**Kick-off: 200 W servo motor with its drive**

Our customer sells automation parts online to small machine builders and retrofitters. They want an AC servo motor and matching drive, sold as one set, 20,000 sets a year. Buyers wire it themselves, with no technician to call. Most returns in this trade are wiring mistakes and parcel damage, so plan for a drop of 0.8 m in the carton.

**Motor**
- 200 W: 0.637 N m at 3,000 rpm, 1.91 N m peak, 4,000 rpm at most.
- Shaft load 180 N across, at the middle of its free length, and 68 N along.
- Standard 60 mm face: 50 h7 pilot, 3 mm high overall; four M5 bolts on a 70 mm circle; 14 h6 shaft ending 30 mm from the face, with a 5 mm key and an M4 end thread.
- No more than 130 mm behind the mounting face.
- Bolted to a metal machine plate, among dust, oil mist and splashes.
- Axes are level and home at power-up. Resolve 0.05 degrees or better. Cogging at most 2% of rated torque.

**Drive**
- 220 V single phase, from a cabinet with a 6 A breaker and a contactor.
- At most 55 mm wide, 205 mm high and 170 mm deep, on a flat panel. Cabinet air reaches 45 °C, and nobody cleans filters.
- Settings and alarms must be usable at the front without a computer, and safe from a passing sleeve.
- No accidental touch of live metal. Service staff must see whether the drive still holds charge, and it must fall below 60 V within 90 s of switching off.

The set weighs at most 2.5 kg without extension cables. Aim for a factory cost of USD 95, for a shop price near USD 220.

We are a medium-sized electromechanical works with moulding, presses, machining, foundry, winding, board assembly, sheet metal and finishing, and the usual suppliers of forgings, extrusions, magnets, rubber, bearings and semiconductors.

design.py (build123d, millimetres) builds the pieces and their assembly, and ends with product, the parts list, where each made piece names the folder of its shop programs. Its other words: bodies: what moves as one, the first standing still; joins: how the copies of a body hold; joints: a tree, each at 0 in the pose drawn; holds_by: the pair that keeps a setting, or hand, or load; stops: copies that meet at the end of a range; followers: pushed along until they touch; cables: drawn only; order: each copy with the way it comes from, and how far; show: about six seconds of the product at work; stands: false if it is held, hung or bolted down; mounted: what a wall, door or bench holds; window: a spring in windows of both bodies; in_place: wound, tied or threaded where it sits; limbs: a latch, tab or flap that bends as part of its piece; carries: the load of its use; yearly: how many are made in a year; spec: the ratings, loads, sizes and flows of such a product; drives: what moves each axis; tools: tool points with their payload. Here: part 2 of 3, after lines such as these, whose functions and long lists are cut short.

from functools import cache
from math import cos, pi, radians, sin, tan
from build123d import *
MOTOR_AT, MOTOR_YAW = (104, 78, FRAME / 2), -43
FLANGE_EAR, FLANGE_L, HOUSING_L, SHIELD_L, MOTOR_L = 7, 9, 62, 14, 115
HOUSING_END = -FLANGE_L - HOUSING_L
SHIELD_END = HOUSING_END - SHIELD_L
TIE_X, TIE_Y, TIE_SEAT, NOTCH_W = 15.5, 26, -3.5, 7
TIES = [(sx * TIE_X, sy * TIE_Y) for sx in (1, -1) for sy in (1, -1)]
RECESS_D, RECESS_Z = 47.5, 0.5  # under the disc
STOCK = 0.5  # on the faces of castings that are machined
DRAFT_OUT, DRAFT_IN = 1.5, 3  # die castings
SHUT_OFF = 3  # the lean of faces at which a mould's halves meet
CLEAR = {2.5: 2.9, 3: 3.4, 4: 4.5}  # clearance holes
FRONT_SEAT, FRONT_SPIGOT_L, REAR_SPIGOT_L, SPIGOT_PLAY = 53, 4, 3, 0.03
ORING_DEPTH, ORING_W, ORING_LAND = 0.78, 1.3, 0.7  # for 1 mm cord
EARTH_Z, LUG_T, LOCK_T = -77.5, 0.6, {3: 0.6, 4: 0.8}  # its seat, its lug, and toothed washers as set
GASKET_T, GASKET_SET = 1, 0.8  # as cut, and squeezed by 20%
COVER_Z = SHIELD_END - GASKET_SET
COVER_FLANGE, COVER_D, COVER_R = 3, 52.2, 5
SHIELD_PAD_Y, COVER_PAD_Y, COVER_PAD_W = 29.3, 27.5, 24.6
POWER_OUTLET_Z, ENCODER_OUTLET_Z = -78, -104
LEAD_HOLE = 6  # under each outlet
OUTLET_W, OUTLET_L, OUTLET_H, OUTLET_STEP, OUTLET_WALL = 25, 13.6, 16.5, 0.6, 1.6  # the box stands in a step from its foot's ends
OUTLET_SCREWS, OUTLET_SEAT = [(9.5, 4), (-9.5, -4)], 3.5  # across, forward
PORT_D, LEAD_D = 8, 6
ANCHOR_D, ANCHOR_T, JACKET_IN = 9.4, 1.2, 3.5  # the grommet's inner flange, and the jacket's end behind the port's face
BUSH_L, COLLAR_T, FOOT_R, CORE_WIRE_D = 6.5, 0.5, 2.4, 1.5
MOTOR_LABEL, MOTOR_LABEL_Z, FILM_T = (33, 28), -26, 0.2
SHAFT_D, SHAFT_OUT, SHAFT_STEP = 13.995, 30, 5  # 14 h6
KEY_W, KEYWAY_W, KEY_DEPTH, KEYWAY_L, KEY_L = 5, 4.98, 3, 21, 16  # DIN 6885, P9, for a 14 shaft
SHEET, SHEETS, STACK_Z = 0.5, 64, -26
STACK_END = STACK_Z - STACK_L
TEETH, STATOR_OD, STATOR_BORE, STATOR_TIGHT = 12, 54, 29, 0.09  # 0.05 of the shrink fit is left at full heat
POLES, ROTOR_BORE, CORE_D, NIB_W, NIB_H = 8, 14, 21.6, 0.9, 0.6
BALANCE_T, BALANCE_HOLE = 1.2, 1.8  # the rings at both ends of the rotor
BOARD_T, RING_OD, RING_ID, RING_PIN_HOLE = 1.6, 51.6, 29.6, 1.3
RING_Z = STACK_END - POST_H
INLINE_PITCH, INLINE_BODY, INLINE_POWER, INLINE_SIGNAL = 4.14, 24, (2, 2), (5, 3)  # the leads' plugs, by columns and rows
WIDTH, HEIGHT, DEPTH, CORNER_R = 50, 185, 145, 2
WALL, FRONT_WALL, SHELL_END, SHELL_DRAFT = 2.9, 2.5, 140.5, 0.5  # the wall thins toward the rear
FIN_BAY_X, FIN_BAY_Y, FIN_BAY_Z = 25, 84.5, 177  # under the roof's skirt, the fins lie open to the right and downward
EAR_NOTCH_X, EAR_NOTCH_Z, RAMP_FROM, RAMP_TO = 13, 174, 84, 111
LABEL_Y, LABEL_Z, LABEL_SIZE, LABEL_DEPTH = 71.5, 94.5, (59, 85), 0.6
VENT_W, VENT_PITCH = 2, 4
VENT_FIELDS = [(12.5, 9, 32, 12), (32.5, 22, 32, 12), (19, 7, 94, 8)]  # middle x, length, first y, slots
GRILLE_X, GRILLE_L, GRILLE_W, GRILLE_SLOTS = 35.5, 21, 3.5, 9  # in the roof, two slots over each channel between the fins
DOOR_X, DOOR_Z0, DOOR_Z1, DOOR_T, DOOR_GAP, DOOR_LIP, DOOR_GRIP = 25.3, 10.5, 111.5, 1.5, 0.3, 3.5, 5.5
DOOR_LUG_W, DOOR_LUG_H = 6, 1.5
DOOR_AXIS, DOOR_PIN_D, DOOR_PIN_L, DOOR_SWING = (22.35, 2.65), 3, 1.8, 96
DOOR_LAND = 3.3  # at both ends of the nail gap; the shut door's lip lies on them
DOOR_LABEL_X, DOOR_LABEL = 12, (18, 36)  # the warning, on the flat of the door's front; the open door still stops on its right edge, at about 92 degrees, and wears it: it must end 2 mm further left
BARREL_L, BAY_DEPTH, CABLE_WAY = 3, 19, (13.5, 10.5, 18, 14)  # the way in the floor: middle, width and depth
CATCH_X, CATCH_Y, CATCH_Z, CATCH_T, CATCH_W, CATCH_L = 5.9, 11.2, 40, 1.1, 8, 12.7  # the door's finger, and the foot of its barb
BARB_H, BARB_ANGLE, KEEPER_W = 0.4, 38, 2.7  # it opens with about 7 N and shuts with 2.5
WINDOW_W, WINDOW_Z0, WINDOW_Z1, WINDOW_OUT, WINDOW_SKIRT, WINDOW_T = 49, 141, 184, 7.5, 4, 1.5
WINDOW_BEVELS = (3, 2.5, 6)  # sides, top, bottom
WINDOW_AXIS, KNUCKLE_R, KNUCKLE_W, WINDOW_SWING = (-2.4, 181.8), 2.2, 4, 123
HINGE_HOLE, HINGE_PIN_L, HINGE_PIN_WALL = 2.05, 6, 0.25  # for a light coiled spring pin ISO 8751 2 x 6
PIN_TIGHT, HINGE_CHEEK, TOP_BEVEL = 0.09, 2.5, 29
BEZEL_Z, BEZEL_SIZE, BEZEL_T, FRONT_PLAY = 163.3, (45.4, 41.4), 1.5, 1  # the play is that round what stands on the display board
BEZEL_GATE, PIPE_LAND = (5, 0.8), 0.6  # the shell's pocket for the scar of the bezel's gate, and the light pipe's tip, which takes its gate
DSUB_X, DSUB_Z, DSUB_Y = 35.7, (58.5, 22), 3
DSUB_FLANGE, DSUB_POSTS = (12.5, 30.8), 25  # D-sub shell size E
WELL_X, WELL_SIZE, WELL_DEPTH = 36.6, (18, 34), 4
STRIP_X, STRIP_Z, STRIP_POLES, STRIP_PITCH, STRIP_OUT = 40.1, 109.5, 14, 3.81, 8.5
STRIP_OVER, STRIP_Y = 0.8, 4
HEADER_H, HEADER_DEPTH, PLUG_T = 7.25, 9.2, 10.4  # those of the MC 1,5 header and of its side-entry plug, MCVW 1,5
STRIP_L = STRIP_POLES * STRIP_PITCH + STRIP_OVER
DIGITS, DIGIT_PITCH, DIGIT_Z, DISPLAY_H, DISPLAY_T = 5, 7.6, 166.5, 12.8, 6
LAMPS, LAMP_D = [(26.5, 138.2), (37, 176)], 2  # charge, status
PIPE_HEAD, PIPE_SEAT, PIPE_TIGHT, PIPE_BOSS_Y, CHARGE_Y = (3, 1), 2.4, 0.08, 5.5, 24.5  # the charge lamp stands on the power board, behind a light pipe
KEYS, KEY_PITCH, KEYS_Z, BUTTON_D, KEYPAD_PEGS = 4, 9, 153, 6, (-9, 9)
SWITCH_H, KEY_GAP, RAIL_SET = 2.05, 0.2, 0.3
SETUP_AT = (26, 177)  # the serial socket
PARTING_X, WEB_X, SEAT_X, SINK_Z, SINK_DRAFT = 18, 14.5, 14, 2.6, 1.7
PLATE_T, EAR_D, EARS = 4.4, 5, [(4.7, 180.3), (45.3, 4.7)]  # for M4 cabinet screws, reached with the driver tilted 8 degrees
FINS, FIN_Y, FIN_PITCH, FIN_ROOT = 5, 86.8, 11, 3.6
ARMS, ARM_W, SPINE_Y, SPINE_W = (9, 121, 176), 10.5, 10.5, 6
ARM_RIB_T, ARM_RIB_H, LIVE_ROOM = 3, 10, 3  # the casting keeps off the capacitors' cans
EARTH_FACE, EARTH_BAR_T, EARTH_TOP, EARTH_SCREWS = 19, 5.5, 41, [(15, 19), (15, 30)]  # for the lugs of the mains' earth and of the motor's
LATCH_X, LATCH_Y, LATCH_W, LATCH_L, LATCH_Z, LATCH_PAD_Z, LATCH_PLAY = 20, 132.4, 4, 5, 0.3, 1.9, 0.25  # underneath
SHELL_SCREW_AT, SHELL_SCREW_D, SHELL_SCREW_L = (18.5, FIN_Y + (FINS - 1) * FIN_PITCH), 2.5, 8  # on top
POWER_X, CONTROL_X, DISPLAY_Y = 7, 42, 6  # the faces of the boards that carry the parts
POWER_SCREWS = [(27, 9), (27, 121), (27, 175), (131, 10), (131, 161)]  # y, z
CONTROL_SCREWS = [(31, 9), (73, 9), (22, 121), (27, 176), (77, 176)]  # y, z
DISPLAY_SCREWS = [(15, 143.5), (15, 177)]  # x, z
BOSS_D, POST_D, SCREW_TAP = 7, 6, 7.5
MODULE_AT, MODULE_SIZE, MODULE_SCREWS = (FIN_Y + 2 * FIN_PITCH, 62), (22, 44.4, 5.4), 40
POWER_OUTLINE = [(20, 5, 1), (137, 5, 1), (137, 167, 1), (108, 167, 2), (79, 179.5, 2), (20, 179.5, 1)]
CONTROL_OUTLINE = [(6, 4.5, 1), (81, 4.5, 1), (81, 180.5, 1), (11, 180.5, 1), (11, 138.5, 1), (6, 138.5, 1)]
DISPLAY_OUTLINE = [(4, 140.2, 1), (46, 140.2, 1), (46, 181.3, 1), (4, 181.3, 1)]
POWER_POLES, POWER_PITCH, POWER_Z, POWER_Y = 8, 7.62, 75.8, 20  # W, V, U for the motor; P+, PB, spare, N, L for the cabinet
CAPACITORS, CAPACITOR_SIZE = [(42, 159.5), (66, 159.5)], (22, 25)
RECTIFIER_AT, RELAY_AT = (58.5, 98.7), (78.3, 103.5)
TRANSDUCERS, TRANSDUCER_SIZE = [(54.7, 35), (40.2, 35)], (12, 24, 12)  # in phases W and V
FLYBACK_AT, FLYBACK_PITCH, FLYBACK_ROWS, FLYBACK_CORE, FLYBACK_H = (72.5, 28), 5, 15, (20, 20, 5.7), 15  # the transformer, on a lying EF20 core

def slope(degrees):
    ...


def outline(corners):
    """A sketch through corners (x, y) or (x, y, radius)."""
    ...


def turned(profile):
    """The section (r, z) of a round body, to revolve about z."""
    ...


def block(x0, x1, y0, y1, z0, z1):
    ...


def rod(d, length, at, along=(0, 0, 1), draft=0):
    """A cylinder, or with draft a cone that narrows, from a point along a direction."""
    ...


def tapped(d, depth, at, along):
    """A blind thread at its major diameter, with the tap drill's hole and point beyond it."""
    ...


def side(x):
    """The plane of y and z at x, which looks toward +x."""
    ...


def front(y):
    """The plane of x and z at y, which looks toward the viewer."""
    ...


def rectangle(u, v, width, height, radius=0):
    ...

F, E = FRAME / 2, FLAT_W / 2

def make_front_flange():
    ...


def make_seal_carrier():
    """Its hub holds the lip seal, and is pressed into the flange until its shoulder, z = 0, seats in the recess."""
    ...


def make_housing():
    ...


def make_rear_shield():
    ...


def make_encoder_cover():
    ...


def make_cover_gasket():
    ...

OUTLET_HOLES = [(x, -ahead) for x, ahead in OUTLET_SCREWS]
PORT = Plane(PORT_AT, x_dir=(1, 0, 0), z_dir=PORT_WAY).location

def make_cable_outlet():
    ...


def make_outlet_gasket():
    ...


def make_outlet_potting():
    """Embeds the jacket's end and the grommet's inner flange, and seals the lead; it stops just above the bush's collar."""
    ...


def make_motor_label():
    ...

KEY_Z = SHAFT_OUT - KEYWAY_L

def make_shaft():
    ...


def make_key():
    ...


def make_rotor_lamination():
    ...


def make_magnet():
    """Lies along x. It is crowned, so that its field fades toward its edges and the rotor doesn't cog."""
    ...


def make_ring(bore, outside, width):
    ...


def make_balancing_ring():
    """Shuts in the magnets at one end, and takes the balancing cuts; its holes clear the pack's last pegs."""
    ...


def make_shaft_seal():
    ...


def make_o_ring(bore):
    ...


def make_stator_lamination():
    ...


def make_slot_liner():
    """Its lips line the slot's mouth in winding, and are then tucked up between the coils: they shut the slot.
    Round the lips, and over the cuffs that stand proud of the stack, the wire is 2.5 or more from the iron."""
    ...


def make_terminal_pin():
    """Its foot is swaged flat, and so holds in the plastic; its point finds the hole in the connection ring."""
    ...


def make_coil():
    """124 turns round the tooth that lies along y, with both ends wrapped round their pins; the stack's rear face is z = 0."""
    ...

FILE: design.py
def make_grommet():
    """Vulcanised on the jacket. Its collar bears on z = 0, its neck is squeezed by 17% in the port, and its inner flange, set in the potting, takes a pull on the lead."""
    r, bore, inside = PORT_D / 2, LEAD_D / 2, -OUTLET_WALL - ANCHOR_T
    with BuildPart() as part:
        revolve(turned([(bore, 3), (r - 0.3, 3), (r + 0.6, 0.8), (r + 0.6, 0), (r + 0.2, 0), (r + 0.2, -OUTLET_WALL), (ANCHOR_D / 2, -OUTLET_WALL),
                        (ANCHOR_D / 2, inside), (bore, inside)]), Axis.Z)
    return part.part


def make_lead_bush():
    """Lines the hole that the cores pass; its collar lies on z = 0, shut in under the potting."""
    r, bore = LEAD_HOLE / 2 - 0.05, LEAD_HOLE / 2 - 0.6
    with BuildPart() as part:
        revolve(turned([(bore, COLLAR_T), (r + 0.55, COLLAR_T), (r + 0.55, 0), (r, 0), (r, -BUSH_L), (bore, -BUSH_L)]), Axis.Z)
    return part.part


def make_lock_washer(d):
    """DIN 6798 A: its teeth bite through the paint, and lock the screw."""
    with BuildPart() as part:
        with BuildSketch():
            Circle(d)
            Circle(1.07 * d / 2, mode=Mode.SUBTRACT)
            with PolarLocations(d, 10):
                Rectangle(d / 2.5, 0.3, mode=Mode.SUBTRACT)
        extrude(amount=LOCK_T[d])
    return part.part


def make_set_screw():
    """ISO 4026 M3 x 4."""
    with BuildPart() as part:
        revolve(turned([(0, -4), (1.14, -4), (1.5, -3.64), (1.5, 0), (0, 0)]), Axis.Z)
        with BuildSketch():
            RegularPolygon(1.5 / 2, 6, major_radius=False)
        extrude(amount=-1.56, mode=Mode.SUBTRACT)
    return part.part


def make_earth_lug():
    with BuildPart() as part:
        with BuildSketch():
            Circle(2.8)
            with Locations((3, 0.6)):
                Rectangle(6, 2.6, rotation=11)
            Circle(1.6, mode=Mode.SUBTRACT)
        extrude(amount=LUG_T)
    return part.part


def make_ferrule():
    """Lies on z = 0; the core enters at the origin, along +x."""
    with BuildPart() as part:
        add([rod(2.8, 6, (0, 0, 1.4), (1, 0, 0)), rod(1.3, 16, (0, 0, 1.4), (1, 0, 0))])
        add(rod(CORE_WIRE_D + 0.4, 5, (0, 0, 1.4), (1, 0, 0)), mode=Mode.SUBTRACT)
    return part.part


def make_cable_lug():
    """For an M4 earth screw; it lies as the ferrule does."""
    with BuildPart() as part:
        with BuildSketch():
            with Locations((7.5, 0)):
                Rectangle(7, 2.8)
            with Locations((12, 0)):
                Circle(4)
                Circle(4.3 / 2, mode=Mode.SUBTRACT)
        extrude(amount=LUG_T)
        add(block(0, 6, -1.4, 1.4, 0, 2.8))
        add(rod(CORE_WIRE_D + 0.4, 5, (0, 0, 1.4), (1, 0, 0)), mode=Mode.SUBTRACT)
    return part.part


def inline_size(columns, rows):
    return columns * INLINE_PITCH + 1.4, rows * INLINE_PITCH + 1.4


def inline_towers(columns, rows, size, length):
    """One round each contact; the first is narrower, and so keys the pair."""
    middle = inline_size(columns, rows)[1] / 2
    spots = [(at.position.X, middle + at.position.Y) for at in GridLocations(INLINE_PITCH, INLINE_PITCH, columns, rows).local_locations]
    return [block(0, length, y - size / 2 + 0.8 * (k == 0), y + size / 2, z - size / 2, z + size / 2) for k, (y, z) in enumerate(spots)]


def inline_body(columns, rows, way):
    """Lies on z = 0 with its mating face at x = 0; its hood clamps the jacket."""
    width, high = inline_size(columns, rows)
    hood = [(0, -width / 2), (12, -width / 2), (INLINE_BODY, -4.3), (INLINE_BODY, 4.3), (12, width / 2), (0, width / 2)]
    with BuildPart() as part:
        extrude(outline([(way * x, y) for x, y in hood]), high)
        add(rod(LEAD_D + 0.1, 8, (way * INLINE_BODY, 0, high / 2), (-way, 0, 0)), mode=Mode.SUBTRACT)
    return part.part


def make_inline_plug(columns, rows):
    """With the latch, which a thumb rocks open."""
    top = inline_size(columns, rows)[1]
    latch = [(-6, 0), (-4.5, 0), (-4.5, 1.2), (5, 1.2), (5, 0.3), (5.6, 0.3), (7.5, 1.6), (7.5, 2.2), (-11, 2.2), (-11, 1.2), (-6, 1.2)]
    with BuildPart() as part:
        add([inline_body(columns, rows, -1), *inline_towers(columns, rows, 3.3, 9)])
        extrude(front(0) * outline([(x, top + z) for x, z in latch]), 1.8, both=True)
    return part.part


def make_inline_socket(columns, rows):
    top = inline_size(columns, rows)[1]
    with BuildPart() as part:
        add(inline_body(columns, rows, 1))
        add(inline_towers(columns, rows, 3.5, 9.3), mode=Mode.SUBTRACT)
        extrude(front(0) * outline([(2.5, top), (4.95, top), (4.95, top + 0.9), (4.4, top + 0.9)]), 1.8, both=True)
    return part.part


def make_countersunk_screw(d, length):
    """ISO 7046; the top of its head is z = 0."""
    head, high, tip = 1.88 * d, 0.6 * d, 0.12 * d
    with BuildPart() as part:
        revolve(turned([(0, -length), (d / 2 - tip, -length), (d / 2, tip - length), (d / 2, -high), (head / 2, (head - d) / 2 - high), (head / 2, 0), (0, 0)]), Axis.Z)
        with BuildSketch():
            Rectangle(d, d / 4)
            Rectangle(d / 4, d)
        extrude(amount=-0.8 * high, mode=Mode.SUBTRACT)
    return part.part


def make_screw(d, length, socket=True):
    """ISO 4762 with a hexagon socket, or ISO 7045 with a cross recess."""
    head, high, key = ({2.5: (4.5, 2.5, 2), 3: (5.5, 3, 2.5)} if socket else {3: (5.6, 2.4, 3), 4: (8, 3.1, 4.4)})[d]
    tip = 0.12 * d
    with BuildPart() as part:
        revolve(turned([(0, -length), (d / 2 - tip, -length), (d / 2, tip - length), (d / 2, 0), (head / 2, 0), (head / 2, high, 0.3 if socket else high / 2), (0, high)]), Axis.Z)
        with BuildSketch(Plane.XY.offset(high)):
            if socket:
                RegularPolygon(key / 2, 6, major_radius=False)
            else:
                Rectangle(key, d / 4)
                Rectangle(d / 4, key)
        extrude(amount=-0.55 * high, mode=Mode.SUBTRACT)
    return part.part


# ---------------------------------------------------------------- drive: heat sink
PLATE_Y = DEPTH - PLATE_T
SINK_TOP = HEIGHT - SINK_Z
FIN_YS = [FIN_Y + k * FIN_PITCH for k in range(FINS)]
MODULE_HOLES = [(MODULE_AT[0], MODULE_AT[1] + s * MODULE_SCREWS / 2) for s in (1, -1)]
DISPLAY_BACK = DISPLAY_Y + BOARD_T
TAB_X = 10.5
SHELL_SEAT_Z = HEIGHT - WALL + (SHELL_SCREW_AT[1] - BOSS_D / 2 - FRONT_WALL) * slope(SHELL_DRAFT)


def ramp_z(y):
    return HEIGHT - (y - RAMP_FROM) * (HEIGHT - EAR_NOTCH_Z) / (RAMP_TO - RAMP_FROM)


@cache
def sink_slides():
    """What the two slides keep free: the flat back with its fixing holes, and the seats of the display board and the earth screws."""
    back = block(-5, WIDTH + 5, DEPTH, DEPTH + 30, -5, HEIGHT + 5).fuse(*[rod(EAR_D + 0.1, PLATE_T + 0.6, (x, DEPTH + 0.5, z), (0, -1, 0), draft=0.8) for x, z in EARS])
    seats = [block(TAB_X - 1, PARTING_X + 3, -20, DISPLAY_BACK, DISPLAY_SCREWS[0][1] - 5, HEIGHT), block(TAB_X - 1, PARTING_X + 3, -20, EARTH_FACE, 0, EARTH_TOP + 1)]
    return [back, *seats]


@cache
def sink_casting():
    """Parted at the root of the fins."""
    root, low, high, half = side(PARTING_X), ARMS[0] - ARM_W / 2, ARMS[2] + ARM_W / 2, ARM_W / 2
    start = FIN_Y - FIN_ROOT / 2
    with BuildPart() as part:
        # web, and the three arms that reach forward between the boards
        web = [(EARTH_FACE + 1, low, 1), (start, low, 1), (start, SINK_Z), (DEPTH - 1, SINK_Z), (DEPTH - 1, SINK_TOP), (start, SINK_TOP), (start, high, 1),
               (SPINE_Y + 1, high, 1), (SPINE_Y + 1, ARMS[1] - half, 2), (start, ARMS[1] - half, 3), (start, ARMS[0] + half, 3), (EARTH_FACE + 1, ARMS[0] + half, 1)]
        extrude(root * outline(web), WEB_X - PARTING_X, taper=DRAFT_IN)
        sill = ARMS[1] + half
        with BuildSketch(root):
            add(outline([(SPINE_Y + SPINE_W - 1, sill, 3), (start, sill, 1.5), (start, ARMS[2] - half, 3), (SPINE_Y + SPINE_W - 1, ARMS[2] - half, 3)]))
            with Locations(*CAPACITORS):
                Circle(CAPACITOR_SIZE[0] / 2 + LIVE_ROOM)
        extrude(amount=WEB_X - PARTING_X, taper=-DRAFT_IN, mode=Mode.SUBTRACT)
        # a rib along each arm, from its foremost post to the first fin
        for at in ARMS:
            post = min(y for y, z in CONTROL_SCREWS if z == at)
            extrude(root * outline(rectangle((post + FIN_Y) / 2, at, FIN_Y - post, ARM_RIB_T)), ARM_RIB_H, taper=DRAFT_IN)
        # rear plate
        plate = root * outline(rectangle(PLATE_Y + 5, HEIGHT / 2, 10, HEIGHT))
        extrude(plate, -PARTING_X, taper=1.2)
        extrude(plate, WIDTH - PARTING_X, taper=1)
        # fins; all but the first are cut back to bare the lower fixing hole, and all for the skirt of the shell's roof
        for y in FIN_YS:
            extrude(root * outline(rectangle(y, HEIGHT / 2, FIN_ROOT, SINK_TOP - SINK_Z)), WIDTH - PARTING_X, taper=SINK_DRAFT)
        extrude(front(FIN_YS[1] - 3) * outline([(28, 0), (WIDTH + 1, 0), (WIDTH + 1, 11.5), (39, 11, 2)]), FIN_YS[1] - 3 - FIN_YS[-1] - 3, mode=Mode.SUBTRACT)
        skirt = [(WIDTH - WALL, HEIGHT), (WIDTH - WALL, FIN_BAY_Z - 0.5, 0.8), (WIDTH + 1, FIN_BAY_Z - 0.7), (WIDTH + 1, HEIGHT)]
        extrude(front(FIN_Y - 3) * outline(skirt), FIN_Y - FIN_YS[-1] - 6, mode=Mode.SUBTRACT)
        # floor of the notch at the upper fixing hole
        bend = RAMP_FROM + (HEIGHT - SINK_TOP) * (RAMP_TO - RAMP_FROM) / (HEIGHT - EAR_NOTCH_Z)
        rib = [(start + 0.5, SINK_TOP - 0.3), (bend + 0.7, SINK_TOP - 0.3), (RAMP_TO, EAR_NOTCH_Z), (DEPTH - 2, EAR_NOTCH_Z), (DEPTH - 2, EAR_NOTCH_Z - 3),
               (RAMP_TO - 0.6, EAR_NOTCH_Z - 3), (bend, SINK_TOP - 3.3), (start + 0.5, SINK_TOP - 3.3)]
        extrude(side(WEB_X) * outline(rib), SINK_Z - WEB_X, taper=2)
        # seat of the power module, with a boss on the fin behind each of its screws
        extrude(side(WEB_X) * outline(rectangle(*MODULE_AT, MODULE_SIZE[0] + 2, MODULE_SIZE[1] + 4, 2)), SEAT_X - STOCK - WEB_X, taper=10)
        add([rod(BOSS_D, 7, (PARTING_X, y, z), (1, 0, 0), DRAFT_IN) for y, z in MODULE_HOLES])
        # bosses for the power board, posts for the control board
        add([rod(BOSS_D + 0.4, WEB_X - POWER_X, (WEB_X, y, z), (-1, 0, 0), 2) for y, z in POWER_SCREWS])
        add([rod(POST_D + 1.2, CONTROL_X - PARTING_X, (PARTING_X, y, z), (1, 0, 0), DRAFT_OUT) for y, z in CONTROL_SCREWS])
        # pads for the display board, and the bar for the earth screws
        pads = [rectangle(DISPLAY_BACK + 4.3, z, 9.6, 6.8, 0.8) for x, z in DISPLAY_SCREWS]
        pads.append(rectangle(EARTH_FACE + (EARTH_BAR_T - 0.5) / 2, (low + EARTH_TOP) / 2, EARTH_BAR_T + 0.5, EARTH_TOP - low, 0.4))
        for pad, reach in zip(pads, (11.7, 11.7, TAB_X)):
            extrude(root * outline(pad), reach - PARTING_X, taper=2)
            extrude(root * outline(pad), 1.5 if reach == TAB_X else 0.5, taper=2)
        # the barb for the shell's latch, with a pad behind it that takes up the shell's play, and the boss for the shell's screw
        barb = [(LATCH_Y - LATCH_L, SINK_Z + 1), (DEPTH - 2, SINK_Z + 1), (DEPTH - 2, LATCH_PAD_Z), (LATCH_Y, LATCH_PAD_Z), (LATCH_Y, LATCH_Z), (LATCH_Y - 0.8, LATCH_Z), (LATCH_Y - LATCH_L, SINK_Z)]
        extrude(root * outline(barb), LATCH_W, taper=SINK_DRAFT)
        boss = root * outline(rectangle(SHELL_SCREW_AT[1], SHELL_SEAT_Z - 5.5, BOSS_D, 11, 1))
        for reach in (3.7, -3):
            extrude(boss, reach, taper=SINK_DRAFT)
        add(sink_slides(), mode=Mode.SUBTRACT)
    return part.part


MODULE_TAP, DISPLAY_TAP = 7, 5.2


def make_heat_sink():
    with BuildPart() as part:
        add(sink_casting())
        y, z = MODULE_AT
        add(block(SEAT_X - 1, SEAT_X, y - 13, y + 13, z - 25, z + 25), mode=Mode.SUBTRACT)
        holes = [tapped(3, MODULE_TAP, (SEAT_X, y, z), (1, 0, 0)) for y, z in MODULE_HOLES]
        holes += [tapped(3, SCREW_TAP, (POWER_X, y, z), (1, 0, 0)) for y, z in POWER_SCREWS]
        holes += [tapped(3, SCREW_TAP, (CONTROL_X, y, z), (-1, 0, 0)) for y, z in CONTROL_SCREWS]
        holes += [tapped(3, DISPLAY_TAP, (x, DISPLAY_BACK, z), (0, 1, 0)) for x, z in DISPLAY_SCREWS]
        holes += [rod(4, EARTH_BAR_T + 0.5, (x, EARTH_FACE, z), (0, 1, 0)) for x, z in EARTH_SCREWS]
        holes.append(tapped(SHELL_SCREW_D, SCREW_TAP, (*SHELL_SCREW_AT, SHELL_SEAT_Z), (0, 0, -1)))
        add(holes, mode=Mode.SUBTRACT)
    return part.part


def make_insulating_sheet():
    """Covers the web under the power board; x and y are the drive's y and z."""
    with BuildPart() as part:
        with BuildSketch():
            add(outline([(FIN_Y - 1, 4, 1), (SHELL_END - 1, 4, 1), (SHELL_END - 1, 169, 1), (FIN_Y - 1, 169, 1)]))
            add(outline(rectangle(*MODULE_AT, MODULE_SIZE[0] + 3, MODULE_SIZE[1] + 5, 2)), mode=Mode.SUBTRACT)
            with Locations(*[(y, z) for y, z in POWER_SCREWS if y > FIN_Y]):
                Circle(BOSS_D / 2 + 0.4, mode=Mode.SUBTRACT)
        extrude(amount=0.4)
    return part.part


# ---------------------------------------------------------------- drive: shell, door, window and keys
KEY_XS = [WIDTH / 2 + (k - (KEYS - 1) / 2) * KEY_PITCH for k in range(KEYS)]
DISPLAY_W = DIGITS * DIGIT_PITCH
WINDOW_X0 = (WIDTH - WINDOW_W) / 2
KNUCKLE_X = WINDOW_X0 + HINGE_CHEEK + 0.3
DOOR_MID = (DOOR_Z0 + DOOR_Z1) / 2


@cache
def shell_room():
    with BuildPart() as part:
        extrude(front(FRONT_WALL) * outline(rectangle(WIDTH / 2, HEIGHT / 2, WIDTH - 2 * WALL, HEIGHT - 2 * WALL, 1)), FRONT_WALL - DEPTH - 20, taper=-SHELL_DRAFT)
    return part.part


def door_outline(gap, left):
    """Seen from the front, with a step at each pivot."""
    x, lug, z0, z1 = DOOR_X - gap, DOOR_X - DOOR_LUG_W - 2.5 * gap, DOOR_Z0 + gap, DOOR_Z1 - gap
    return outline([(left, z0), (lug, z0), (lug, z0 + DOOR_LUG_H), (x, z0 + DOOR_LUG_H), (x, z1 - DOOR_LUG_H), (lug, z1 - DOOR_LUG_H), (lug, z1), (left, z1)])


@cache
def shell_openings():
    """Wells and holes of the front."""
    with BuildPart() as part:
        extrude(front(0) * door_outline(0, -5), -DOOR_GRIP, taper=1)
        add([block(-6, WALL - 0.1, DOOR_LIP, DOOR_GRIP, z - DOOR_LAND, z + DOOR_LAND) for z in (DOOR_Z0, DOOR_Z1)], mode=Mode.SUBTRACT)
        for z in DSUB_Z:
            extrude(front(0) * outline(rectangle(WELL_X, z, *WELL_SIZE, 1)), -WELL_DEPTH, taper=2)
            extrude(front(WELL_DEPTH) * outline(rectangle(DSUB_X, z, DSUB_FLANGE[0] + 0.8, DSUB_FLANGE[1] + 0.8, 0.8)), -1.5, taper=1)
        extrude(front(0) * outline(rectangle(STRIP_X + 0.2, STRIP_Z, 13.6, STRIP_L + 6, 0.6)), -1, taper=3)
        extrude(front(0) * outline(rectangle(WIDTH / 2, BEZEL_Z, BEZEL_SIZE[0] + 0.4, BEZEL_SIZE[1] + 0.4, 0.5)), -BEZEL_T, taper=1)
        extrude(front(0) * outline(rectangle(WIDTH / 2, BEZEL_Z - BEZEL_SIZE[1] / 2, BEZEL_GATE[0], 2 * BEZEL_GATE[1], 0.4)), -BEZEL_T, taper=1)
        for hole in (rectangle(STRIP_X, STRIP_Z, 11.8, STRIP_L + 1.6, 0.4), rectangle(WIDTH / 2, BEZEL_Z, BEZEL_SIZE[0] - 5, BEZEL_SIZE[1] - 6, 1)):
            extrude(front(0) * outline(hole), -FRONT_WALL, taper=1)
        add([rod(d, deep, (LAMPS[0][0], 0, LAMPS[0][1]), (0, 1, 0)) for d, deep in ((PIPE_HEAD[0] + 0.2, PIPE_HEAD[1]), (PIPE_SEAT, PIPE_BOSS_Y))])
    return part.part


@cache
def shell_pockets():
    """Seats of the door's pivots, open toward the rear."""
    r, (x, y) = DOOR_PIN_D / 2 + 0.12, DOOR_AXIS
    half, lean = r - r * slope(SHUT_OFF), (r + 3) * slope(SHUT_OFF)
    seat = outline([(x - half, y - r, half), (x + half, y - r, half), (x + half + lean, y + 3), (x - half - lean, y + 3)])
    with BuildPart() as part:
        for edge, way in ((DOOR_Z0, 1), (DOOR_Z1, -1)):
            with BuildPart():
                extrude(Plane.XY.offset(edge + way * (DOOR_LUG_H - DOOR_PIN_L)) * seat, way * 2 * DOOR_PIN_L)
                split(bisect_by=Plane((0, 0, edge + way * DOOR_LUG_H), z_dir=(0, slope(SHUT_OFF), -way)))
    return part.part


@cache
def shell_vents(z):
    """Slots through the top or the bottom, whose outer face lies at z."""
    inward = 4 if z == 0 else -4
    with BuildPart() as part:
        with BuildSketch(Plane.XY.offset(z)):
            for x, length, y, count in VENT_FIELDS:
                with Locations(*[(x, y + k * VENT_PITCH) for k in range(count)]):
                    Rectangle(length, VENT_W)
            if z == 0:  # the latch's window, and the cables' way into the terminal bay
                add([outline(rectangle(LATCH_X, LATCH_Y + LATCH_PLAY - (LATCH_L + 1) / 2, LATCH_W + 1, LATCH_L + 1)), outline(rectangle(*CABLE_WAY, 2))])
            else:
                with Locations(*[(GRILLE_X, FIN_Y + (k + 0.5) * FIN_PITCH / 2) for k in range(GRILLE_SLOTS)]):
                    Rectangle(GRILLE_L, GRILLE_W)
        extrude(amount=inward, taper=1)
    return part.part


def keeper_room(depth):
    """The drafted prism that the keeper of the door's catch is cut from."""
    return Solid.extrude_taper(front(DOOR_GRIP) * outline(rectangle(CATCH_X - 1.7, CATCH_Z, 5, KEEPER_W)), (0, depth - DOOR_GRIP, 0), SHUT_OFF)


@cache
def ear_notch():
    with BuildPart() as part:
        ramp = [(RAMP_FROM, HEIGHT), (RAMP_TO, EAR_NOTCH_Z), (DEPTH, EAR_NOTCH_Z), (DEPTH, HEIGHT)]
        extrude(side(-1) * outline(ramp), EAR_NOTCH_X + 1)
        add(block(2.2, EAR_NOTCH_X, RAMP_FROM + 3, DEPTH, HEIGHT - 3, HEIGHT))
    return part.part


def make_shell():
    with BuildPart() as part:
        add(block(0, WIDTH, 0, SHELL_END, 0, HEIGHT))
        fillet(part.faces().sort_by(Axis.Y)[0].edges().filter_by(Axis.Z), CORNER_R)
        fillet([e for e in part.edges() if e.bounding_box().size.Z < 1e-3 and e.center().Y < SHELL_END - 1], 0.8)
        add(shell_room(), mode=Mode.SUBTRACT)
        extrude(side(FIN_BAY_X) * outline([(FIN_BAY_Y, -1), (DEPTH, -1), (DEPTH, FIN_BAY_Z), (FIN_BAY_Y, FIN_BAY_Z, 2)]), WIDTH, mode=Mode.SUBTRACT)
        add(ear_notch(), mode=Mode.SUBTRACT)
        # walls of the terminal bay and of the wells
        bay = [(DOOR_X - 0.4, DOOR_Z0 + 2), (DOOR_X + 1.8, DOOR_Z0 + 2), (DOOR_X + 1.8, DOOR_Z1 + 2.4), (1, DOOR_Z1 + 2.4), (1, DOOR_Z1 + 0.6), (DOOR_X - 0.4, DOOR_Z1 + 0.6)]
        extrude(front(FRONT_WALL) * outline(bay), FRONT_WALL - BAY_DEPTH, taper=0.6)
        for at in DSUB_Z:
            extrude(front(FRONT_WALL) * outline(rectangle(WELL_X + 0.5, at, WELL_SIZE[0] + 3.6, WELL_SIZE[1] + 2.7)), FRONT_WALL - WELL_DEPTH - 1.5, taper=1)
        for edge in (DOOR_Z0, DOOR_Z1):
            extrude(front(FRONT_WALL) * outline(rectangle(DOOR_X / 2 + 1, edge, DOOR_X, 3.4)), FRONT_WALL - DOOR_GRIP, taper=1)
        inset = DOOR_GAP + DOOR_LUG_H + BARREL_L / 2
        for at in (DOOR_Z0 + inset, DOOR_Z1 - inset):  # ledges behind the door's pivots
            extrude(front(DOOR_GRIP) * outline(rectangle(DOOR_AXIS[0] + 1.5, at, 4, BARREL_L)), -2)
        with BuildPart():  # the keeper: a long ramp lifts the door's barb, which drops behind its crest
            crest, foot = CATCH_X - 0.05, WALL - 0.5
            back = CATCH_Y + (crest - foot) / slope(BARB_ANGLE)
            extrude(Plane.XY.offset(CATCH_Z) * outline([(foot, DOOR_GRIP), (WALL, DOOR_GRIP), (crest, CATCH_Y), (foot, back)]), KEEPER_W, both=True)
            add(keeper_room(back), mode=Mode.INTERSECT)
        add(rod(PIPE_SEAT + 2.8, PIPE_BOSS_Y - FRONT_WALL, (LAMPS[0][0], FRONT_WALL, LAMPS[0][1]), (0, 1, 0), 1))
        add([shell_openings(), shell_pockets(), shell_vents(0), shell_vents(HEIGHT)], mode=Mode.SUBTRACT)
        r = CLEAR[SHELL_SCREW_D] / 2
        countersink = turned([(0, 0), (SHELL_SCREW_D, 0), (SHELL_SCREW_D, -0.1 * SHELL_SCREW_D), (r, r - 1.1 * SHELL_SCREW_D), (r, -WALL), (0, -WALL)])
        add(Pos(*SHELL_SCREW_AT, HEIGHT) * Solid.revolve(countersink, 360, Axis.Z), mode=Mode.SUBTRACT)
        extrude(side(0) * outline(rectangle(LABEL_Y, LABEL_Z, *LABEL_SIZE, 2)), LABEL_DEPTH, taper=10, mode=Mode.SUBTRACT)
    return part.part


@cache
def bezel_holes():
    """For the display, the setup socket, the keys and the status lamp."""
    with BuildPart() as part:
        for hole in (rectangle(WIDTH / 2, DIGIT_Z, DISPLAY_W + FRONT_PLAY, DISPLAY_H + FRONT_PLAY, 0.3), rectangle(*SETUP_AT, 7.7 + FRONT_PLAY, 3.9 + FRONT_PLAY, 0.3)):
            extrude(front(0) * outline(hole), -BEZEL_T, taper=1)
        add([rod(BUTTON_D + FRONT_PLAY, BEZEL_T, (x, 0, KEYS_Z), (0, 1, 0), 1) for x in KEY_XS])
        add(rod(LAMP_D + FRONT_PLAY, BEZEL_T, (LAMPS[1][0], 0, LAMPS[1][1]), (0, 1, 0), 1))
    return part.part


def make_display_bezel():
    """The panel under the window, with the knuckles that the window turns on."""
    (y, z), r = WINDOW_AXIS, KNUCKLE_R
    with BuildPart() as part:
        extrude(front(BEZEL_T) * outline(rectangle(WIDTH / 2, BEZEL_Z, *BEZEL_SIZE, 0.5)), BEZEL_T)
        add(bezel_holes(), mode=Mode.SUBTRACT)
        for x, way in ((KNUCKLE_X, -1), (WIDTH - KNUCKLE_X, 1)):
            with BuildPart():
                extrude(front(0) * outline(rectangle(x - way * KNUCKLE_W / 2, z, KNUCKLE_W, 2 * r)), r - y, taper=1)
                extrude(side(0) * outline([(0.5, z - r), (0.5, z + r), (y - r, z + r, r - 0.01), (y - r, z - r, r - 0.01)]), WIDTH, mode=Mode.INTERSECT)
        add(hinge_holes(), mode=Mode.SUBTRACT)
    return part.part


def make_terminal_door():
    (x, y), t = DOOR_AXIS, DOOR_T
    z0, z1 = DOOR_Z0 + DOOR_GAP, DOOR_Z1 - DOOR_GAP
    with BuildPart() as part:
        section = [(0, 0, CORNER_R), (x + y, 0, y - 0.01), (x + y, y), (x, y), (x, t), (t, t, 0.6), (t, DOOR_LIP), (0, DOOR_LIP)]
        extrude(Plane.XY.offset(z0) * outline(section), z1 - z0)
        add(block(x - y, DOOR_X, t, 2 * y, z0 + DOOR_LUG_H + BARREL_L, z1 - DOOR_LUG_H - BARREL_L), mode=Mode.SUBTRACT)  # room for the wires
        for edge, way in ((z0, 1), (z1, -1)):
            barrel = [(x - y, t), (x + y - t, t), (x + y, y), (x + y, 2 * y, y - 0.01), (x - y, 2 * y, y - 0.01)]
            extrude(Plane.XY.offset(edge + way * DOOR_LUG_H) * outline(barrel), way * BARREL_L)
        extrude(front(-1) * door_outline(DOOR_GAP, -1), -7, mode=Mode.INTERSECT)
        for edge, way in ((z0, 1), (z1, -1)):
            add(rod(DOOR_PIN_D, DOOR_PIN_L, (x, y, edge + way * DOOR_LUG_H), (0, 0, -way)))
        # a springy finger, whose barb hooks behind the shell's keeper
        tip, rise, inner = CATCH_X - BARB_H, CATCH_Y + BARB_H / slope(BARB_ANGLE), CATCH_X + CATCH_T
        with BuildPart():
            extrude(front(t) * outline(rectangle((tip + inner) / 2 - 0.1, CATCH_Z, inner - tip + 0.4, CATCH_W)), t - CATCH_L, taper=0.6)
            flank = [(0, DOOR_LIP), (CATCH_X, DOOR_LIP, 0.15), (CATCH_X, CATCH_Y), (tip, rise), (tip, rise + 0.15), (inner - 0.5, CATCH_L), (0, CATCH_L)]
            extrude(Plane.XY.offset(CATCH_Z) * outline(flank), CATCH_W, both=True, mode=Mode.SUBTRACT)
    return part.part


def window_body(wall):
    """The window's outside, or with a wall the room inside it."""
    sides, top, bottom = WINDOW_BEVELS
    x0, x1, z0, z1 = WINDOW_X0 + wall, WIDTH - WINDOW_X0 - wall, WINDOW_Z0 + wall, WINDOW_Z1 - wall
    rows = [(-0.2 + bool(wall), 0, 0, 0), (-WINDOW_SKIRT + 0.4 * wall, 0.07, 0.07, 0.07), (wall - WINDOW_OUT, sides - 0.6 * wall, top - 0.6 * wall, bottom - 0.75 * wall)]
    with BuildPart() as part:
        loft([front(y) * outline([(x0 + s, z0 + b, 0.5), (x1 - s, z0 + b, 0.5), (x1 - s, z1 - t, 0.5), (x0 + s, z1 - t, 0.5)]) for y, s, t, b in rows], ruled=True)
    return part.part


@cache
def hinge_holes():
    """They run right through the knuckles, so that a pin can be driven out."""
    return [rod(HINGE_HOLE, KNUCKLE_X + KNUCKLE_W + 0.1, (x, *WINDOW_AXIS), (way, 0, 0)) for x, way in ((0, 1), (WIDTH, -1))]

def knuckle_notches():
    (y, z), play = WINDOW_AXIS, 0.15
    floor, low = WINDOW_T - WINDOW_OUT, z - KNUCKLE_R - play
    with BuildPart() as part:
        with BuildSketch(front(floor)):
            with Locations((WIDTH / 2, (low + HEIGHT) / 2)):
                with GridLocations(WIDTH - 2 * KNUCKLE_X - KNUCKLE_W, 0, 2, 1):
                    Rectangle(KNUCKLE_W + 2 * play, HEIGHT - low)
        extrude(amount=floor - 1, taper=-SHUT_OFF)
    return part.part


def make_display_window():
    y, z = WINDOW_AXIS
    r = KNUCKLE_R
    start = y - r * slope(TOP_BEVEL / 2)
    with BuildPart() as part:
        add(window_body(0))
        with BuildPart(mode=Mode.SUBTRACT):
            add(window_body(WINDOW_T))
            for x0, x1 in ((0, WINDOW_X0 + HINGE_CHEEK), (WIDTH - WINDOW_X0 - HINGE_CHEEK, WIDTH)):  # thicker cheeks at the pins
                extrude(front(1) * outline(rectangle((x0 + x1) / 2, z + 1, x1 - x0, 2 * r + 2)), WINDOW_OUT + 1, taper=-0.6, mode=Mode.SUBTRACT)
        add(hinge_holes(), mode=Mode.SUBTRACT)
        # the top is rounded about the hinge; its bevel comes to rest on the shell's edge, and is notched for the knuckles
        top = [(start - 6, z + r - 6 * slope(TOP_BEVEL)), (start, z + r, r - 0.01), (y + r, z + r, r - 0.01), (y + r, z), (1, z), (1, HEIGHT), (start - 6, HEIGHT)]
        extrude(side(0) * outline(top), WIDTH, mode=Mode.SUBTRACT)
        add(knuckle_notches(), mode=Mode.SUBTRACT)
    return part.part


def make_hinge_pin():
    """Drawn a little into the holes that it presses on: its friction holds the window at any angle."""
    d = HINGE_HOLE + PIN_TIGHT
    return make_ring(d - 2 * HINGE_PIN_WALL, d, HINGE_PIN_L)


def make_keypad():
    """Four keys on thin skirts, over the board's switches; it lies on z = 0, and the bezel bears on its two rails."""
    r, top, foot = BUTTON_D / 2, DISPLAY_Y + 1.5, SWITCH_H + KEY_GAP
    with BuildPart() as part:
        extrude(outline(rectangle(0, 0, KEYS * KEY_PITCH + 2, 11, 2)), 1.2)
        with BuildPart(mode=Mode.PRIVATE) as key:
            revolve(turned([(0, foot), (1.5, foot), (1.7, foot + 0.3), (r - 0.4, foot + 0.3), (r + 0.3, 0.8), (r + 0.3, 0), (r + 1.3, 0), (r + 1.3, 1.2),
                            (r, foot + 1.1), (r - 0.1, top, 0.8), (0, top)]), Axis.Z)
        with GridLocations(KEY_PITCH, 0, KEYS, 1):
            Hole(r + 0.3)
            add(key.part)
        extrude([outline(rectangle(0, y, KEYS * KEY_PITCH - 4, 1, 0.4)) for y in (5, -5)], DISPLAY_Y - BEZEL_T + RAIL_SET, taper=1)
        add([rod(1.55, BOARD_T + 0.6, (x, 4.2, 0), (0, 0, -1)) for x in KEYPAD_PEGS])
    return part.part


PIPE_END = CHARGE_Y + (LAMP_D - PIPE_LAND) / 2


def make_light_pipe():
    """Its head lies flush in the front at z = 0; its slanted end turns the light that comes from -x."""
    (head, high), seat, end = PIPE_HEAD, (PIPE_SEAT + PIPE_TIGHT) / 2, PIPE_END
    with BuildPart() as part:
        revolve(turned([(0, 0), (head / 2, 0), (head / 2, -high), (seat, -high), (seat, 0.6 - PIPE_BOSS_Y), (LAMP_D / 2, -PIPE_BOSS_Y), (LAMP_D / 2, -end), (0, -end)]), Axis.Z)
        split(bisect_by=Plane((PIPE_LAND - LAMP_D / 2, 0, -end), z_dir=(-1, 0, 1)))
    return part.part


def make_door_label():
    """Warns to wait 90 s after switching off, even if the charge lamp is dark."""
    with BuildPart() as part:
        extrude(outline(rectangle(0, 0, *DOOR_LABEL, 1.5)), FILM_T)
    return part.part


def make_drive_label():
    with BuildPart() as part:
        extrude(outline(rectangle(0, 0, LABEL_SIZE[0] - 2, LABEL_SIZE[1] - 2, 1.5)), FILM_T)
    return part.part


# ---------------------------------------------------------------- drive: boards and what stands on them
def board(corners, holes):
    """A bare board with its fixing holes and those of the heavy leads. The small leads' holes are drilled from the layout only"""
    with BuildPart() as part:
        with BuildSketch():
            add(outline(corners))
            for x, y, d in holes:
                with Locations((x, y)):
                    Circle(d / 2, mode=Mode.SUBTRACT)
        extrude(amount=BOARD_T)
    return part.part


MODULE_SIGNALS = [0, 2.35, 5.95, 8.3, 10.65, 14.25, 16.6, 20.2, 22.55, 24.9, 28.5, 30.85, 34.45, 36.8, 39.15, 41.5]  # SDIP-25L, from pin 1
MODULE_POWERS, MODULE_ROW, MODULE_PIN_1 = [0.25, 4.95, 9.65, 14.35, 20.85, 27.35, 32.05, 36.75, 41.45], 12.6, 20.85
POWER_ROW, MODULE_PASS = POWER_Y + 10, 7  # the terminals' pins; the holes through which the module's screws go in
POWER_HOLES = [(y, z, 3.2) for y, z in POWER_SCREWS] + [(y, z, MODULE_PASS) for y, z in MODULE_HOLES]
HEAVY_LEADS = [(x, y + s * 5, 2) for x, y in CAPACITORS for s in (1, -1)] + [(RECTIFIER_AT[0], RECTIFIER_AT[1] + 5.08 * (k - 1.5), 1.6) for k in range(4)]
HEAVY_LEADS += [(MODULE_AT[0] - MODULE_ROW, MODULE_AT[1] + MODULE_PIN_1 - y, 1.5) for y in MODULE_POWERS]
HEAVY_LEADS += [(x + s * 4.9, y + 3.1 * k, 1.5) for x, y in TRANSDUCERS for s in (1, -1) for k in range(3)]
TERMINALS = [POWER_PITCH * ((POWER_POLES - 1) / 2 - k) for k in range(POWER_POLES)]  # from L down
HEAVY_LEADS += [(POWER_ROW, POWER_Z + z, 1.4) for z in TERMINALS]
FLYBACK_PINS = [(way * FLYBACK_PITCH * (k - 1.5), way * FLYBACK_ROWS / 2) for way in (1, -1) for k in range(4)]  # the live row first
HEAVY_LEADS += [(FLYBACK_AT[0] + x, FLYBACK_AT[1] + y, 1.1) for x, y in FLYBACK_PINS]
CONTROL_CORNERS = [(-y, z, r) for y, z, r in CONTROL_OUTLINE]
CONTROL_HOLES = [(-y, z, 3.2) for y, z in CONTROL_SCREWS]
DSUB_ROW = -DSUB_Y - 11.89  # the D-subs' board locks
DSUB_LOCKS = [(DSUB_ROW, z + s * DSUB_POSTS / 2, 3.2) for z in DSUB_Z for s in (1, -1)]
STRIP_ROW = -STRIP_Y - 8
STRIP_HOLES = [(STRIP_ROW, STRIP_Z + STRIP_PITCH * (k - (STRIP_POLES - 1) / 2), 1.2) for k in range(STRIP_POLES)]
SETUP_LEGS = [(SETUP_AT[0] + s * 3.65, SETUP_AT[1], 1.9) for s in (1, -1)]
DISPLAY_HOLES = [(x, z, 3.2) for x, z in DISPLAY_SCREWS] + [(WIDTH / 2 + x, KEYS_Z + 4.2, 1.6) for x in KEYPAD_PEGS]


def make_power_board():
    return board(POWER_OUTLINE, POWER_HOLES + HEAVY_LEADS)


def make_control_board():
    return board(CONTROL_CORNERS, CONTROL_HOLES + DSUB_LOCKS + STRIP_HOLES)


def make_display_board():
    return board(DISPLAY_OUTLINE, DISPLAY_HOLES + SETUP_LEGS)


def make_case(width, length, height, radius=0.6):
    """A part in a plain case, standing on its board."""
    with BuildPart() as part:
        extrude(outline(rectangle(0, 0, width, length, radius)), height)
        chamfer(part.faces().sort_by(Axis.Z)[-1].edges(), radius / 2)
    return part.part


def make_bus_capacitor():
    r, h = CAPACITOR_SIZE[0] / 2, CAPACITOR_SIZE[1]
    with BuildPart() as part:
        revolve(turned([(0, 0), (r, 0, 0.8), (r, 2.5), (r - 0.6, 3.3), (r, 4.1), (r, h, 1), (r - 2.5, h), (r - 2.5, h - 0.3), (0, h - 0.3)]), Axis.Z)
    return part.part


def make_flyback_transformer():
    """The bobbin's two rails stand on the board and carry the core; the taped windings fill its window."""
    (width, length, thick), window = FLYBACK_CORE, 14
    middle = FLYBACK_H - window / 2
    with BuildPart() as part:
        with BuildSketch():
            with GridLocations(0, FLYBACK_ROWS, 1, 2):
                Rectangle(width, 4)
        extrude(amount=middle - thick / 2)
        with Locations((0, 0, middle)):
            Box(width, length, thick)
        extrude(front(0) * outline(rectangle(0, middle, window - 0.4, window, 3)), window / 2 - 0.2, both=True)
        add([rod(0.8, BOARD_T + 1, (x, y, 0), (0, 0, -1)) for x, y in FLYBACK_PINS])
    return part.part


MODULE_LIFT = SEAT_X - POWER_X - MODULE_SIZE[2]


def make_power_module():
    """SDIP-25L, with a slot for a screw at each end and a row of leads along each side."""
    w, l, t = MODULE_SIZE
    inner, outer = MODULE_ROW - 0.25, MODULE_ROW + 0.25
    with BuildPart() as part:
        with BuildSketch(Plane.XY.offset(MODULE_LIFT)):
            Rectangle(w, l)
            with Locations((0, MODULE_SCREWS / 2 + 2), (0, -MODULE_SCREWS / 2 - 2)):
                SlotCenterToCenter(4, CLEAR[3], rotation=90, mode=Mode.SUBTRACT)
        extrude(amount=t)
        for way, row in ((1, MODULE_SIGNALS), (-1, MODULE_POWERS)):
            lead = outline([(way * x, z) for x, z in ((w / 2, 4), (outer, 4), (outer, 0), (inner, 0), (inner, 3.5), (w / 2, 3.5))])
            extrude([front(MODULE_PIN_1 - y + 0.6) * lead for y in row], 1.2)
    return part.part


def make_power_terminals():
    """A fixed block of spring terminals, wired in place: the ferrules go in from -x, and each pole's release key lies beside its entry."""
    half = POWER_POLES * POWER_PITCH / 2 + 0.7
    with BuildPart() as part:
        add(block(0, 13, -half, half, 0, 13))
        add([rod(4.2, 9, (0, y, 4.5), (1, 0, 0), 4) for y in TERMINALS], mode=Mode.SUBTRACT)
        add([block(-1, 0, y - 2, y + 2, 8.5, 12) for y in TERMINALS])
        add([block(-1, -0.3, y - 2, y + 2, 9.9, 10.6) for y in TERMINALS], mode=Mode.SUBTRACT)
    return part.part


SIGNAL_POLES = [(k - (STRIP_POLES - 1) / 2) * STRIP_PITCH for k in range(STRIP_POLES)]


def make_signal_header():
    """Shrouded; its mouth looks toward -x. Its coding keys are left out"""
    half, deep = STRIP_POLES * STRIP_PITCH / 2 + 0.7, HEADER_DEPTH - 2
    with BuildPart() as part:
        add(block(0, HEADER_DEPTH, -half, half, 0, HEADER_H))
        add(block(0, deep, 0.8 - half, half - 0.8, 0.9, HEADER_H - 0.9), mode=Mode.SUBTRACT)
        add([block(0, deep, y + STRIP_PITCH / 2 - 0.3, y + STRIP_PITCH / 2 + 0.3, 0.9, 1.6) for y in SIGNAL_POLES[:-1]])
    return part.part


def make_signal_plug():
    """The side-entry plug, lying as it is plugged in: level with the header's top, its screws toward the front, and its wire entries toward the drive's right side."""
    body, low, wire = STRIP_Y + STRIP_OUT, HEADER_H - PLUG_T, 0.62 * STRIP_PITCH
    with BuildPart() as part:
        add(block(-body, 0, -STRIP_L / 2, STRIP_L / 2, low, HEADER_H))
        add([block(0, HEADER_DEPTH - 2.1, y - STRIP_PITCH / 2 + 0.4, y + STRIP_PITCH / 2 - 0.4, 1, HEADER_H - 1) for y in SIGNAL_POLES])
        add([block(4 - body, 7 - body, y - wire / 2, y + wire / 2, low, low + 5) for y in SIGNAL_POLES], mode=Mode.SUBTRACT)
        add([rod(wire + 0.4, 2, (-body, y, low + 2.75), (1, 0, 0)) for y in SIGNAL_POLES], mode=Mode.SUBTRACT)
    return part.part


def make_signal_pin():
    """A right-angle contact of the signal header, from the plug down through the board."""
    with BuildPart() as part:
        extrude(front(0) * outline([(2.5, 3.2), (7.6, 3.2), (7.6, -BOARD_T - 1), (8.4, -BOARD_T - 1), (8.4, 4, 0.6), (2.5, 4)]), 0.4, both=True)
    return part.part


def with_signal_pins(body):
    with BuildPart() as part:
        add(body)
        with GridLocations(0, STRIP_PITCH, 1, STRIP_POLES):
            add(make_signal_pin(), mode=Mode.SUBTRACT)
    return part.part


def dsub_mouth(wall=0.0, size=0.0):
    """The D of shell size E, upright, with its long side toward +x."""
    w, l = 8.3 / 2 + size - wall, 17.4 / 2 + size - wall
    return outline([(-w, 1.45 - l, 2.4 - wall), (w, -l, 2.4 - wall), (w, l, 2.4 - wall), (-w, l - 1.45, 2.4 - wall)])


DSUB_CONTACTS = [(1.98 * row, 2.29 * (k - 2) + (0.57 if row else -0.57)) for row in (-1, 0, 1) for k in range(5)]


def make_dsub_shell(pins):
    """Shell and screw posts before z = 0, and the flange and the right-angle body behind it."""
    size = 0.45 if pins else 0
    with BuildPart() as part:
        extrude(outline(rectangle(0, 0, *DSUB_FLANGE, 0.8)), -1)
        add(block(-5, CONTROL_X - DSUB_X, -DSUB_FLANGE[1] / 2, DSUB_FLANGE[1] / 2, -16, -1))
        extrude(dsub_mouth(size=size), 6)
        extrude(dsub_mouth(0.45, size), 6, mode=Mode.SUBTRACT)
        with BuildSketch():
            with GridLocations(0, DSUB_POSTS, 1, 2):
                RegularPolygon(4.75 / 2, 6, major_radius=False)
                Circle(2.85 / 2, mode=Mode.SUBTRACT)  # 4-40 UNC
        extrude(amount=4.8)
        if pins:
            add([rod(0.76, 5.3, (x, y, 0)) for x, y in DSUB_CONTACTS])
    return part.part


def make_dsub_insert(pins):
    size = 0.45 if pins else 0
    with BuildPart() as part:
        extrude(dsub_mouth(0.45, size), 5.6 if pins else 6.1)
        if pins:
            extrude(Plane.XY.offset(1) * dsub_mouth(0.6, size), 5, mode=Mode.SUBTRACT)
        with Locations(*DSUB_CONTACTS):
            Hole(0.38 if pins else 0.55)
    return part.part


def make_encoder_plug():
    """A 15-pin D-sub in its hood, lying flat; the lead enters at the origin, along +x."""
    with BuildPart() as part:
        hood = [(0, -5.5, 1), (12, -6.5, 3), (24, -16, 3), (40, -16, 1), (40, 16, 1), (24, 16, 3), (12, 6.5, 3), (0, 5.5, 1)]
        extrude(outline(hood), 7.5, both=True)
        mouth = Plane((40, 0, 0), x_dir=(0, 0, 1), z_dir=(1, 0, 0))
        extrude(mouth * dsub_mouth(size=0.45), 6)
        extrude(mouth * dsub_mouth(0.4, 0.45), 6, mode=Mode.SUBTRACT)
        add([rod(2.8, 4, (40, s * DSUB_POSTS / 2, 0), (1, 0, 0)) for s in (1, -1)] + [rod(5, 12, (28, s * DSUB_POSTS / 2, 0), (-1, 0, 0)) for s in (1, -1)])
        add(rod(LEAD_D + 0.1, 8, (0, 0, 0), (1, 0, 0)), mode=Mode.SUBTRACT)
    return part.part


@cache
def segments():
    """The seven bars of each digit."""
    with BuildSketch() as sketch:
        with GridLocations(DIGIT_PITCH, 0, DIGITS, 1):
            with GridLocations(0, 3.8, 1, 3):
                Rectangle(3.2, 0.7)
            with GridLocations(4.2, 3.8, 2, 2):
                Rectangle(0.7, 2.9)
    return sketch.sketch


def make_display_body():
    with BuildPart() as part:
        extrude(outline(rectangle(0, 0, DISPLAY_W, DISPLAY_H)), DISPLAY_T)
        add(make_display_segments(), mode=Mode.SUBTRACT)
    return part.part


def make_display_segments():
    """The resin that carries the light from the chips to the face."""
    with BuildPart() as part:
        add(block(1 - DISPLAY_W / 2, DISPLAY_W / 2 - 1, 1 - DISPLAY_H / 2, DISPLAY_H / 2 - 1, 0, 2))
        extrude(segments(), DISPLAY_T)
    return part.part


def make_lamp(height):
    """A tower LED; a tall one stands on a spacer."""
    with BuildPart() as part:
        revolve(turned([(0, 0), (1.6, 0), (1.6, height - 3.3), (LAMP_D / 2, height - 3.3), (LAMP_D / 2, height, 0.6), (0, height)]), Axis.Z)
    return part.part


def make_setup_socket():
    """USB mini-B shell, upright, which carries the serial port."""
    with BuildPart() as part:
        mouth = [(-3.85, 1.95), (-3.85, -0.3), (-3.3, -1.95), (3.3, -1.95), (3.85, -0.3), (3.85, 1.95)]
        extrude(outline(mouth), 8.5)
        extrude(Plane.XY.offset(3) * outline([(0.89 * x, 0.8 * y) for x, y in mouth]), 6, mode=Mode.SUBTRACT)
        add(block(-2.4, 2.4, 0, 0.9, 3, 7.5))
    return part.part


def header_pins(ways):
    return [(2.54 * (k - (ways - 1) / 2), y) for k in range(ways) for y in (1.27, -1.27)]


def make_pin_header(ways, height):
    """Two rows at 2.54; its pins stand 6 above the spacer."""
    with BuildPart() as part:
        add(block(-1.27 * ways, 1.27 * ways, -2.54, 2.54, 0, height))
        add([block(x - 0.32, x + 0.32, y - 0.32, y + 0.32, height, height + 6) for x, y in header_pins(ways)])
    return part.part


def make_pin_socket(ways):
    """Its mouths lie at z = 0."""
    with BuildPart() as part:
        add(block(-1.27 * ways, 1.27 * ways, -2.5, 2.5, 0, SOCKET_H))
        add([block(x - 0.35, x + 0.35, y - 0.35, y + 0.35, 0, 6.5) for x, y in header_pins(ways)], mode=Mode.SUBTRACT)
    return part.part


# ---------------------------------------------------------------- places
SOCKET_H, RISER_H = 8.5, 2.5
LINK_H = CONTROL_X - POWER_X - SOCKET_H
CHARGE_AT, CHARGE_H = (CHARGE_Y, LAMPS[0][1]), LAMPS[0][0] - LAMP_D - POWER_X

LUG_Z = EARTH_Z + LOCK_T[3]
MOTOR = Pos(*MOTOR_AT) * Rot(0, 0, MOTOR_YAW) * Rot(90, 0, 0)
REVERSED, UPRIGHT = Rot(0, 180, 0), Rot(-90, 0, 0)
TOOTH_TURNS = [Rot(0, 0, 360 / TEETH * k) for k in range(TEETH)]
STACK_REAR, RING = (MOTOR * Pos(0, 0, z) * REVERSED for z in (STACK_END, RING_Z))
OUTLETS = [MOTOR * Pos(0, y + GASKET_SET, z) * UPRIGHT for y, z in ((SHIELD_PAD_Y, POWER_OUTLET_Z), (COVER_PAD_Y, ENCODER_OUTLET_Z))]
POWER = side(POWER_X).location  # on the face that carries the parts
CONTROL = Plane((CONTROL_X, 0, 0), x_dir=(0, -1, 0), z_dir=(-1, 0, 0)).location
STRIP = CONTROL * Pos(-STRIP_Y, STRIP_Z) * Rot(0, 0, 180)
DISPLAY = front(DISPLAY_Y).location
UNDER = Pos(0, 0, -BOARD_T)
FLOOR = Pos(*MOTOR_AT[:2], 0)
POWER_PLUG, SIGNAL_PLUG = (FLOOR * Pos(x, y) * Rot(0, 0, 170) for x, y in ((80, 168), (110, 207)))
CORE_ENDS, END_PITCH = FLOOR * Pos(54, 256) * Rot(0, 0, 75), 7
ENDS = [CORE_ENDS * Pos(0, END_PITCH * k) for k in (1.5, 0.5, -0.5, -1.5)]  # U, V, W and earth
ENCODER_PLUG = FLOOR * Pos(87, 255, 7.5) * Rot(0, 0, 45)

if __name__ == "__main__":
    stator_sheet, rotor_sheet, liner, pin, coil, magnet = make_stator_lamination(), make_rotor_lamination(), make_slot_liner(), make_terminal_pin(), make_coil(), make_magnet()
    outlet, outlet_gasket, grommet, capacitor, ferrule = make_cable_outlet(), make_outlet_gasket(), make_grommet(), make_bus_capacitor(), make_ferrule()
    tie_screw, cover_screw, outlet_screw, plate_screw = make_screw(3, 75), make_screw(3, 8), make_screw(2.5, 8), make_screw(2.5, 5)
    board_screw, short_screw, module_screw, earth_screw = make_screw(3, 8, False), make_screw(3, 6, False), make_screw(3, 10, False), make_screw(4, 8, False)
    transducer, balancing_ring, hinge_pin = make_case(*TRANSDUCER_SIZE), make_balancing_ring(), make_hinge_pin()
    lead_bush, potting, signal_pin, earth_washer = make_lead_bush(), make_outlet_potting(), make_signal_pin(), make_lock_washer(4)
    assembly = Compound(children=[
        MOTOR * make_front_flange(),  # Front flange-1
        MOTOR * Pos(0, 0, RECESS_Z) * make_seal_carrier(),  # Seal carrier-1
        MOTOR * Pos(0, 0, RECESS_Z) * make_shaft_seal(),  # Shaft seal-1
        MOTOR * make_housing(),  # Housing-1
        MOTOR * make_rear_shield(),  # Rear shield-1
        MOTOR * make_encoder_cover(),  # Encoder cover-1
        MOTOR * Pos(0, 0, SHIELD_END - GASKET_T) * make_cover_gasket(),  # Cover gasket-1
        MOTOR * Pos(0, 0, -FLANGE_L - ORING_LAND - ORING_W / 2) * make_o_ring(FRONT_SEAT - 2),  # Front O-ring-1
        MOTOR * Pos(0, 0, HOUSING_END + ORING_LAND + ORING_W / 2) * make_o_ring(STATOR_OD - 2),  # Rear O-ring-1
        *[MOTOR * Pos(x, y, TIE_SEAT) * tie_screw for x, y in TIES],  # Tie screw
        *[MOTOR * Pos(x, y, COVER_Z - COVER_FLANGE) * REVERSED * cover_screw for x, y in TIES],  # Cover screw
        *[at * outlet for at in OUTLETS],  # Cable outlet
        *[at * Pos(0, 0, -GASKET_SET) * outlet_gasket for at in OUTLETS],  # Outlet gasket
        *[at * Pos(0, 0, GASKET_T - GASKET_SET) * lead_bush for at in OUTLETS],  # Lead bush
        *[at * PORT * grommet for at in OUTLETS],  # Grommet
        *[at * potting for at in OUTLETS],  # Outlet potting
        *[at * Pos(x, y, OUTLET_SEAT) * outlet_screw for at in OUTLETS for x, y in OUTLET_HOLES],  # Outlet screw
        MOTOR * Pos(0, F, MOTOR_LABEL_Z) * UPRIGHT * make_motor_label(),  # Motor label-1
        MOTOR * make_shaft(),  # Shaft-1
        MOTOR * Pos(0, SHAFT_D / 2 - KEY_DEPTH, KEY_Z + KEY_L / 2) * make_key(),  # Key-1
        *[MOTOR * Pos(0, 0, STACK_Z - SHEET * (k + 1)) * rotor_sheet for k in range(SHEETS)],  # Rotor lamination
        *[MOTOR * Pos(0, 0, STACK_END) * Rot(0, 0, 360 / POLES * (k + 0.5)) * magnet for k in range(POLES)],  # Magnet
        *[MOTOR * Pos(0, 0, z) * balancing_ring for z in (STACK_Z, STACK_END - BALANCE_T)],  # Balancing ring
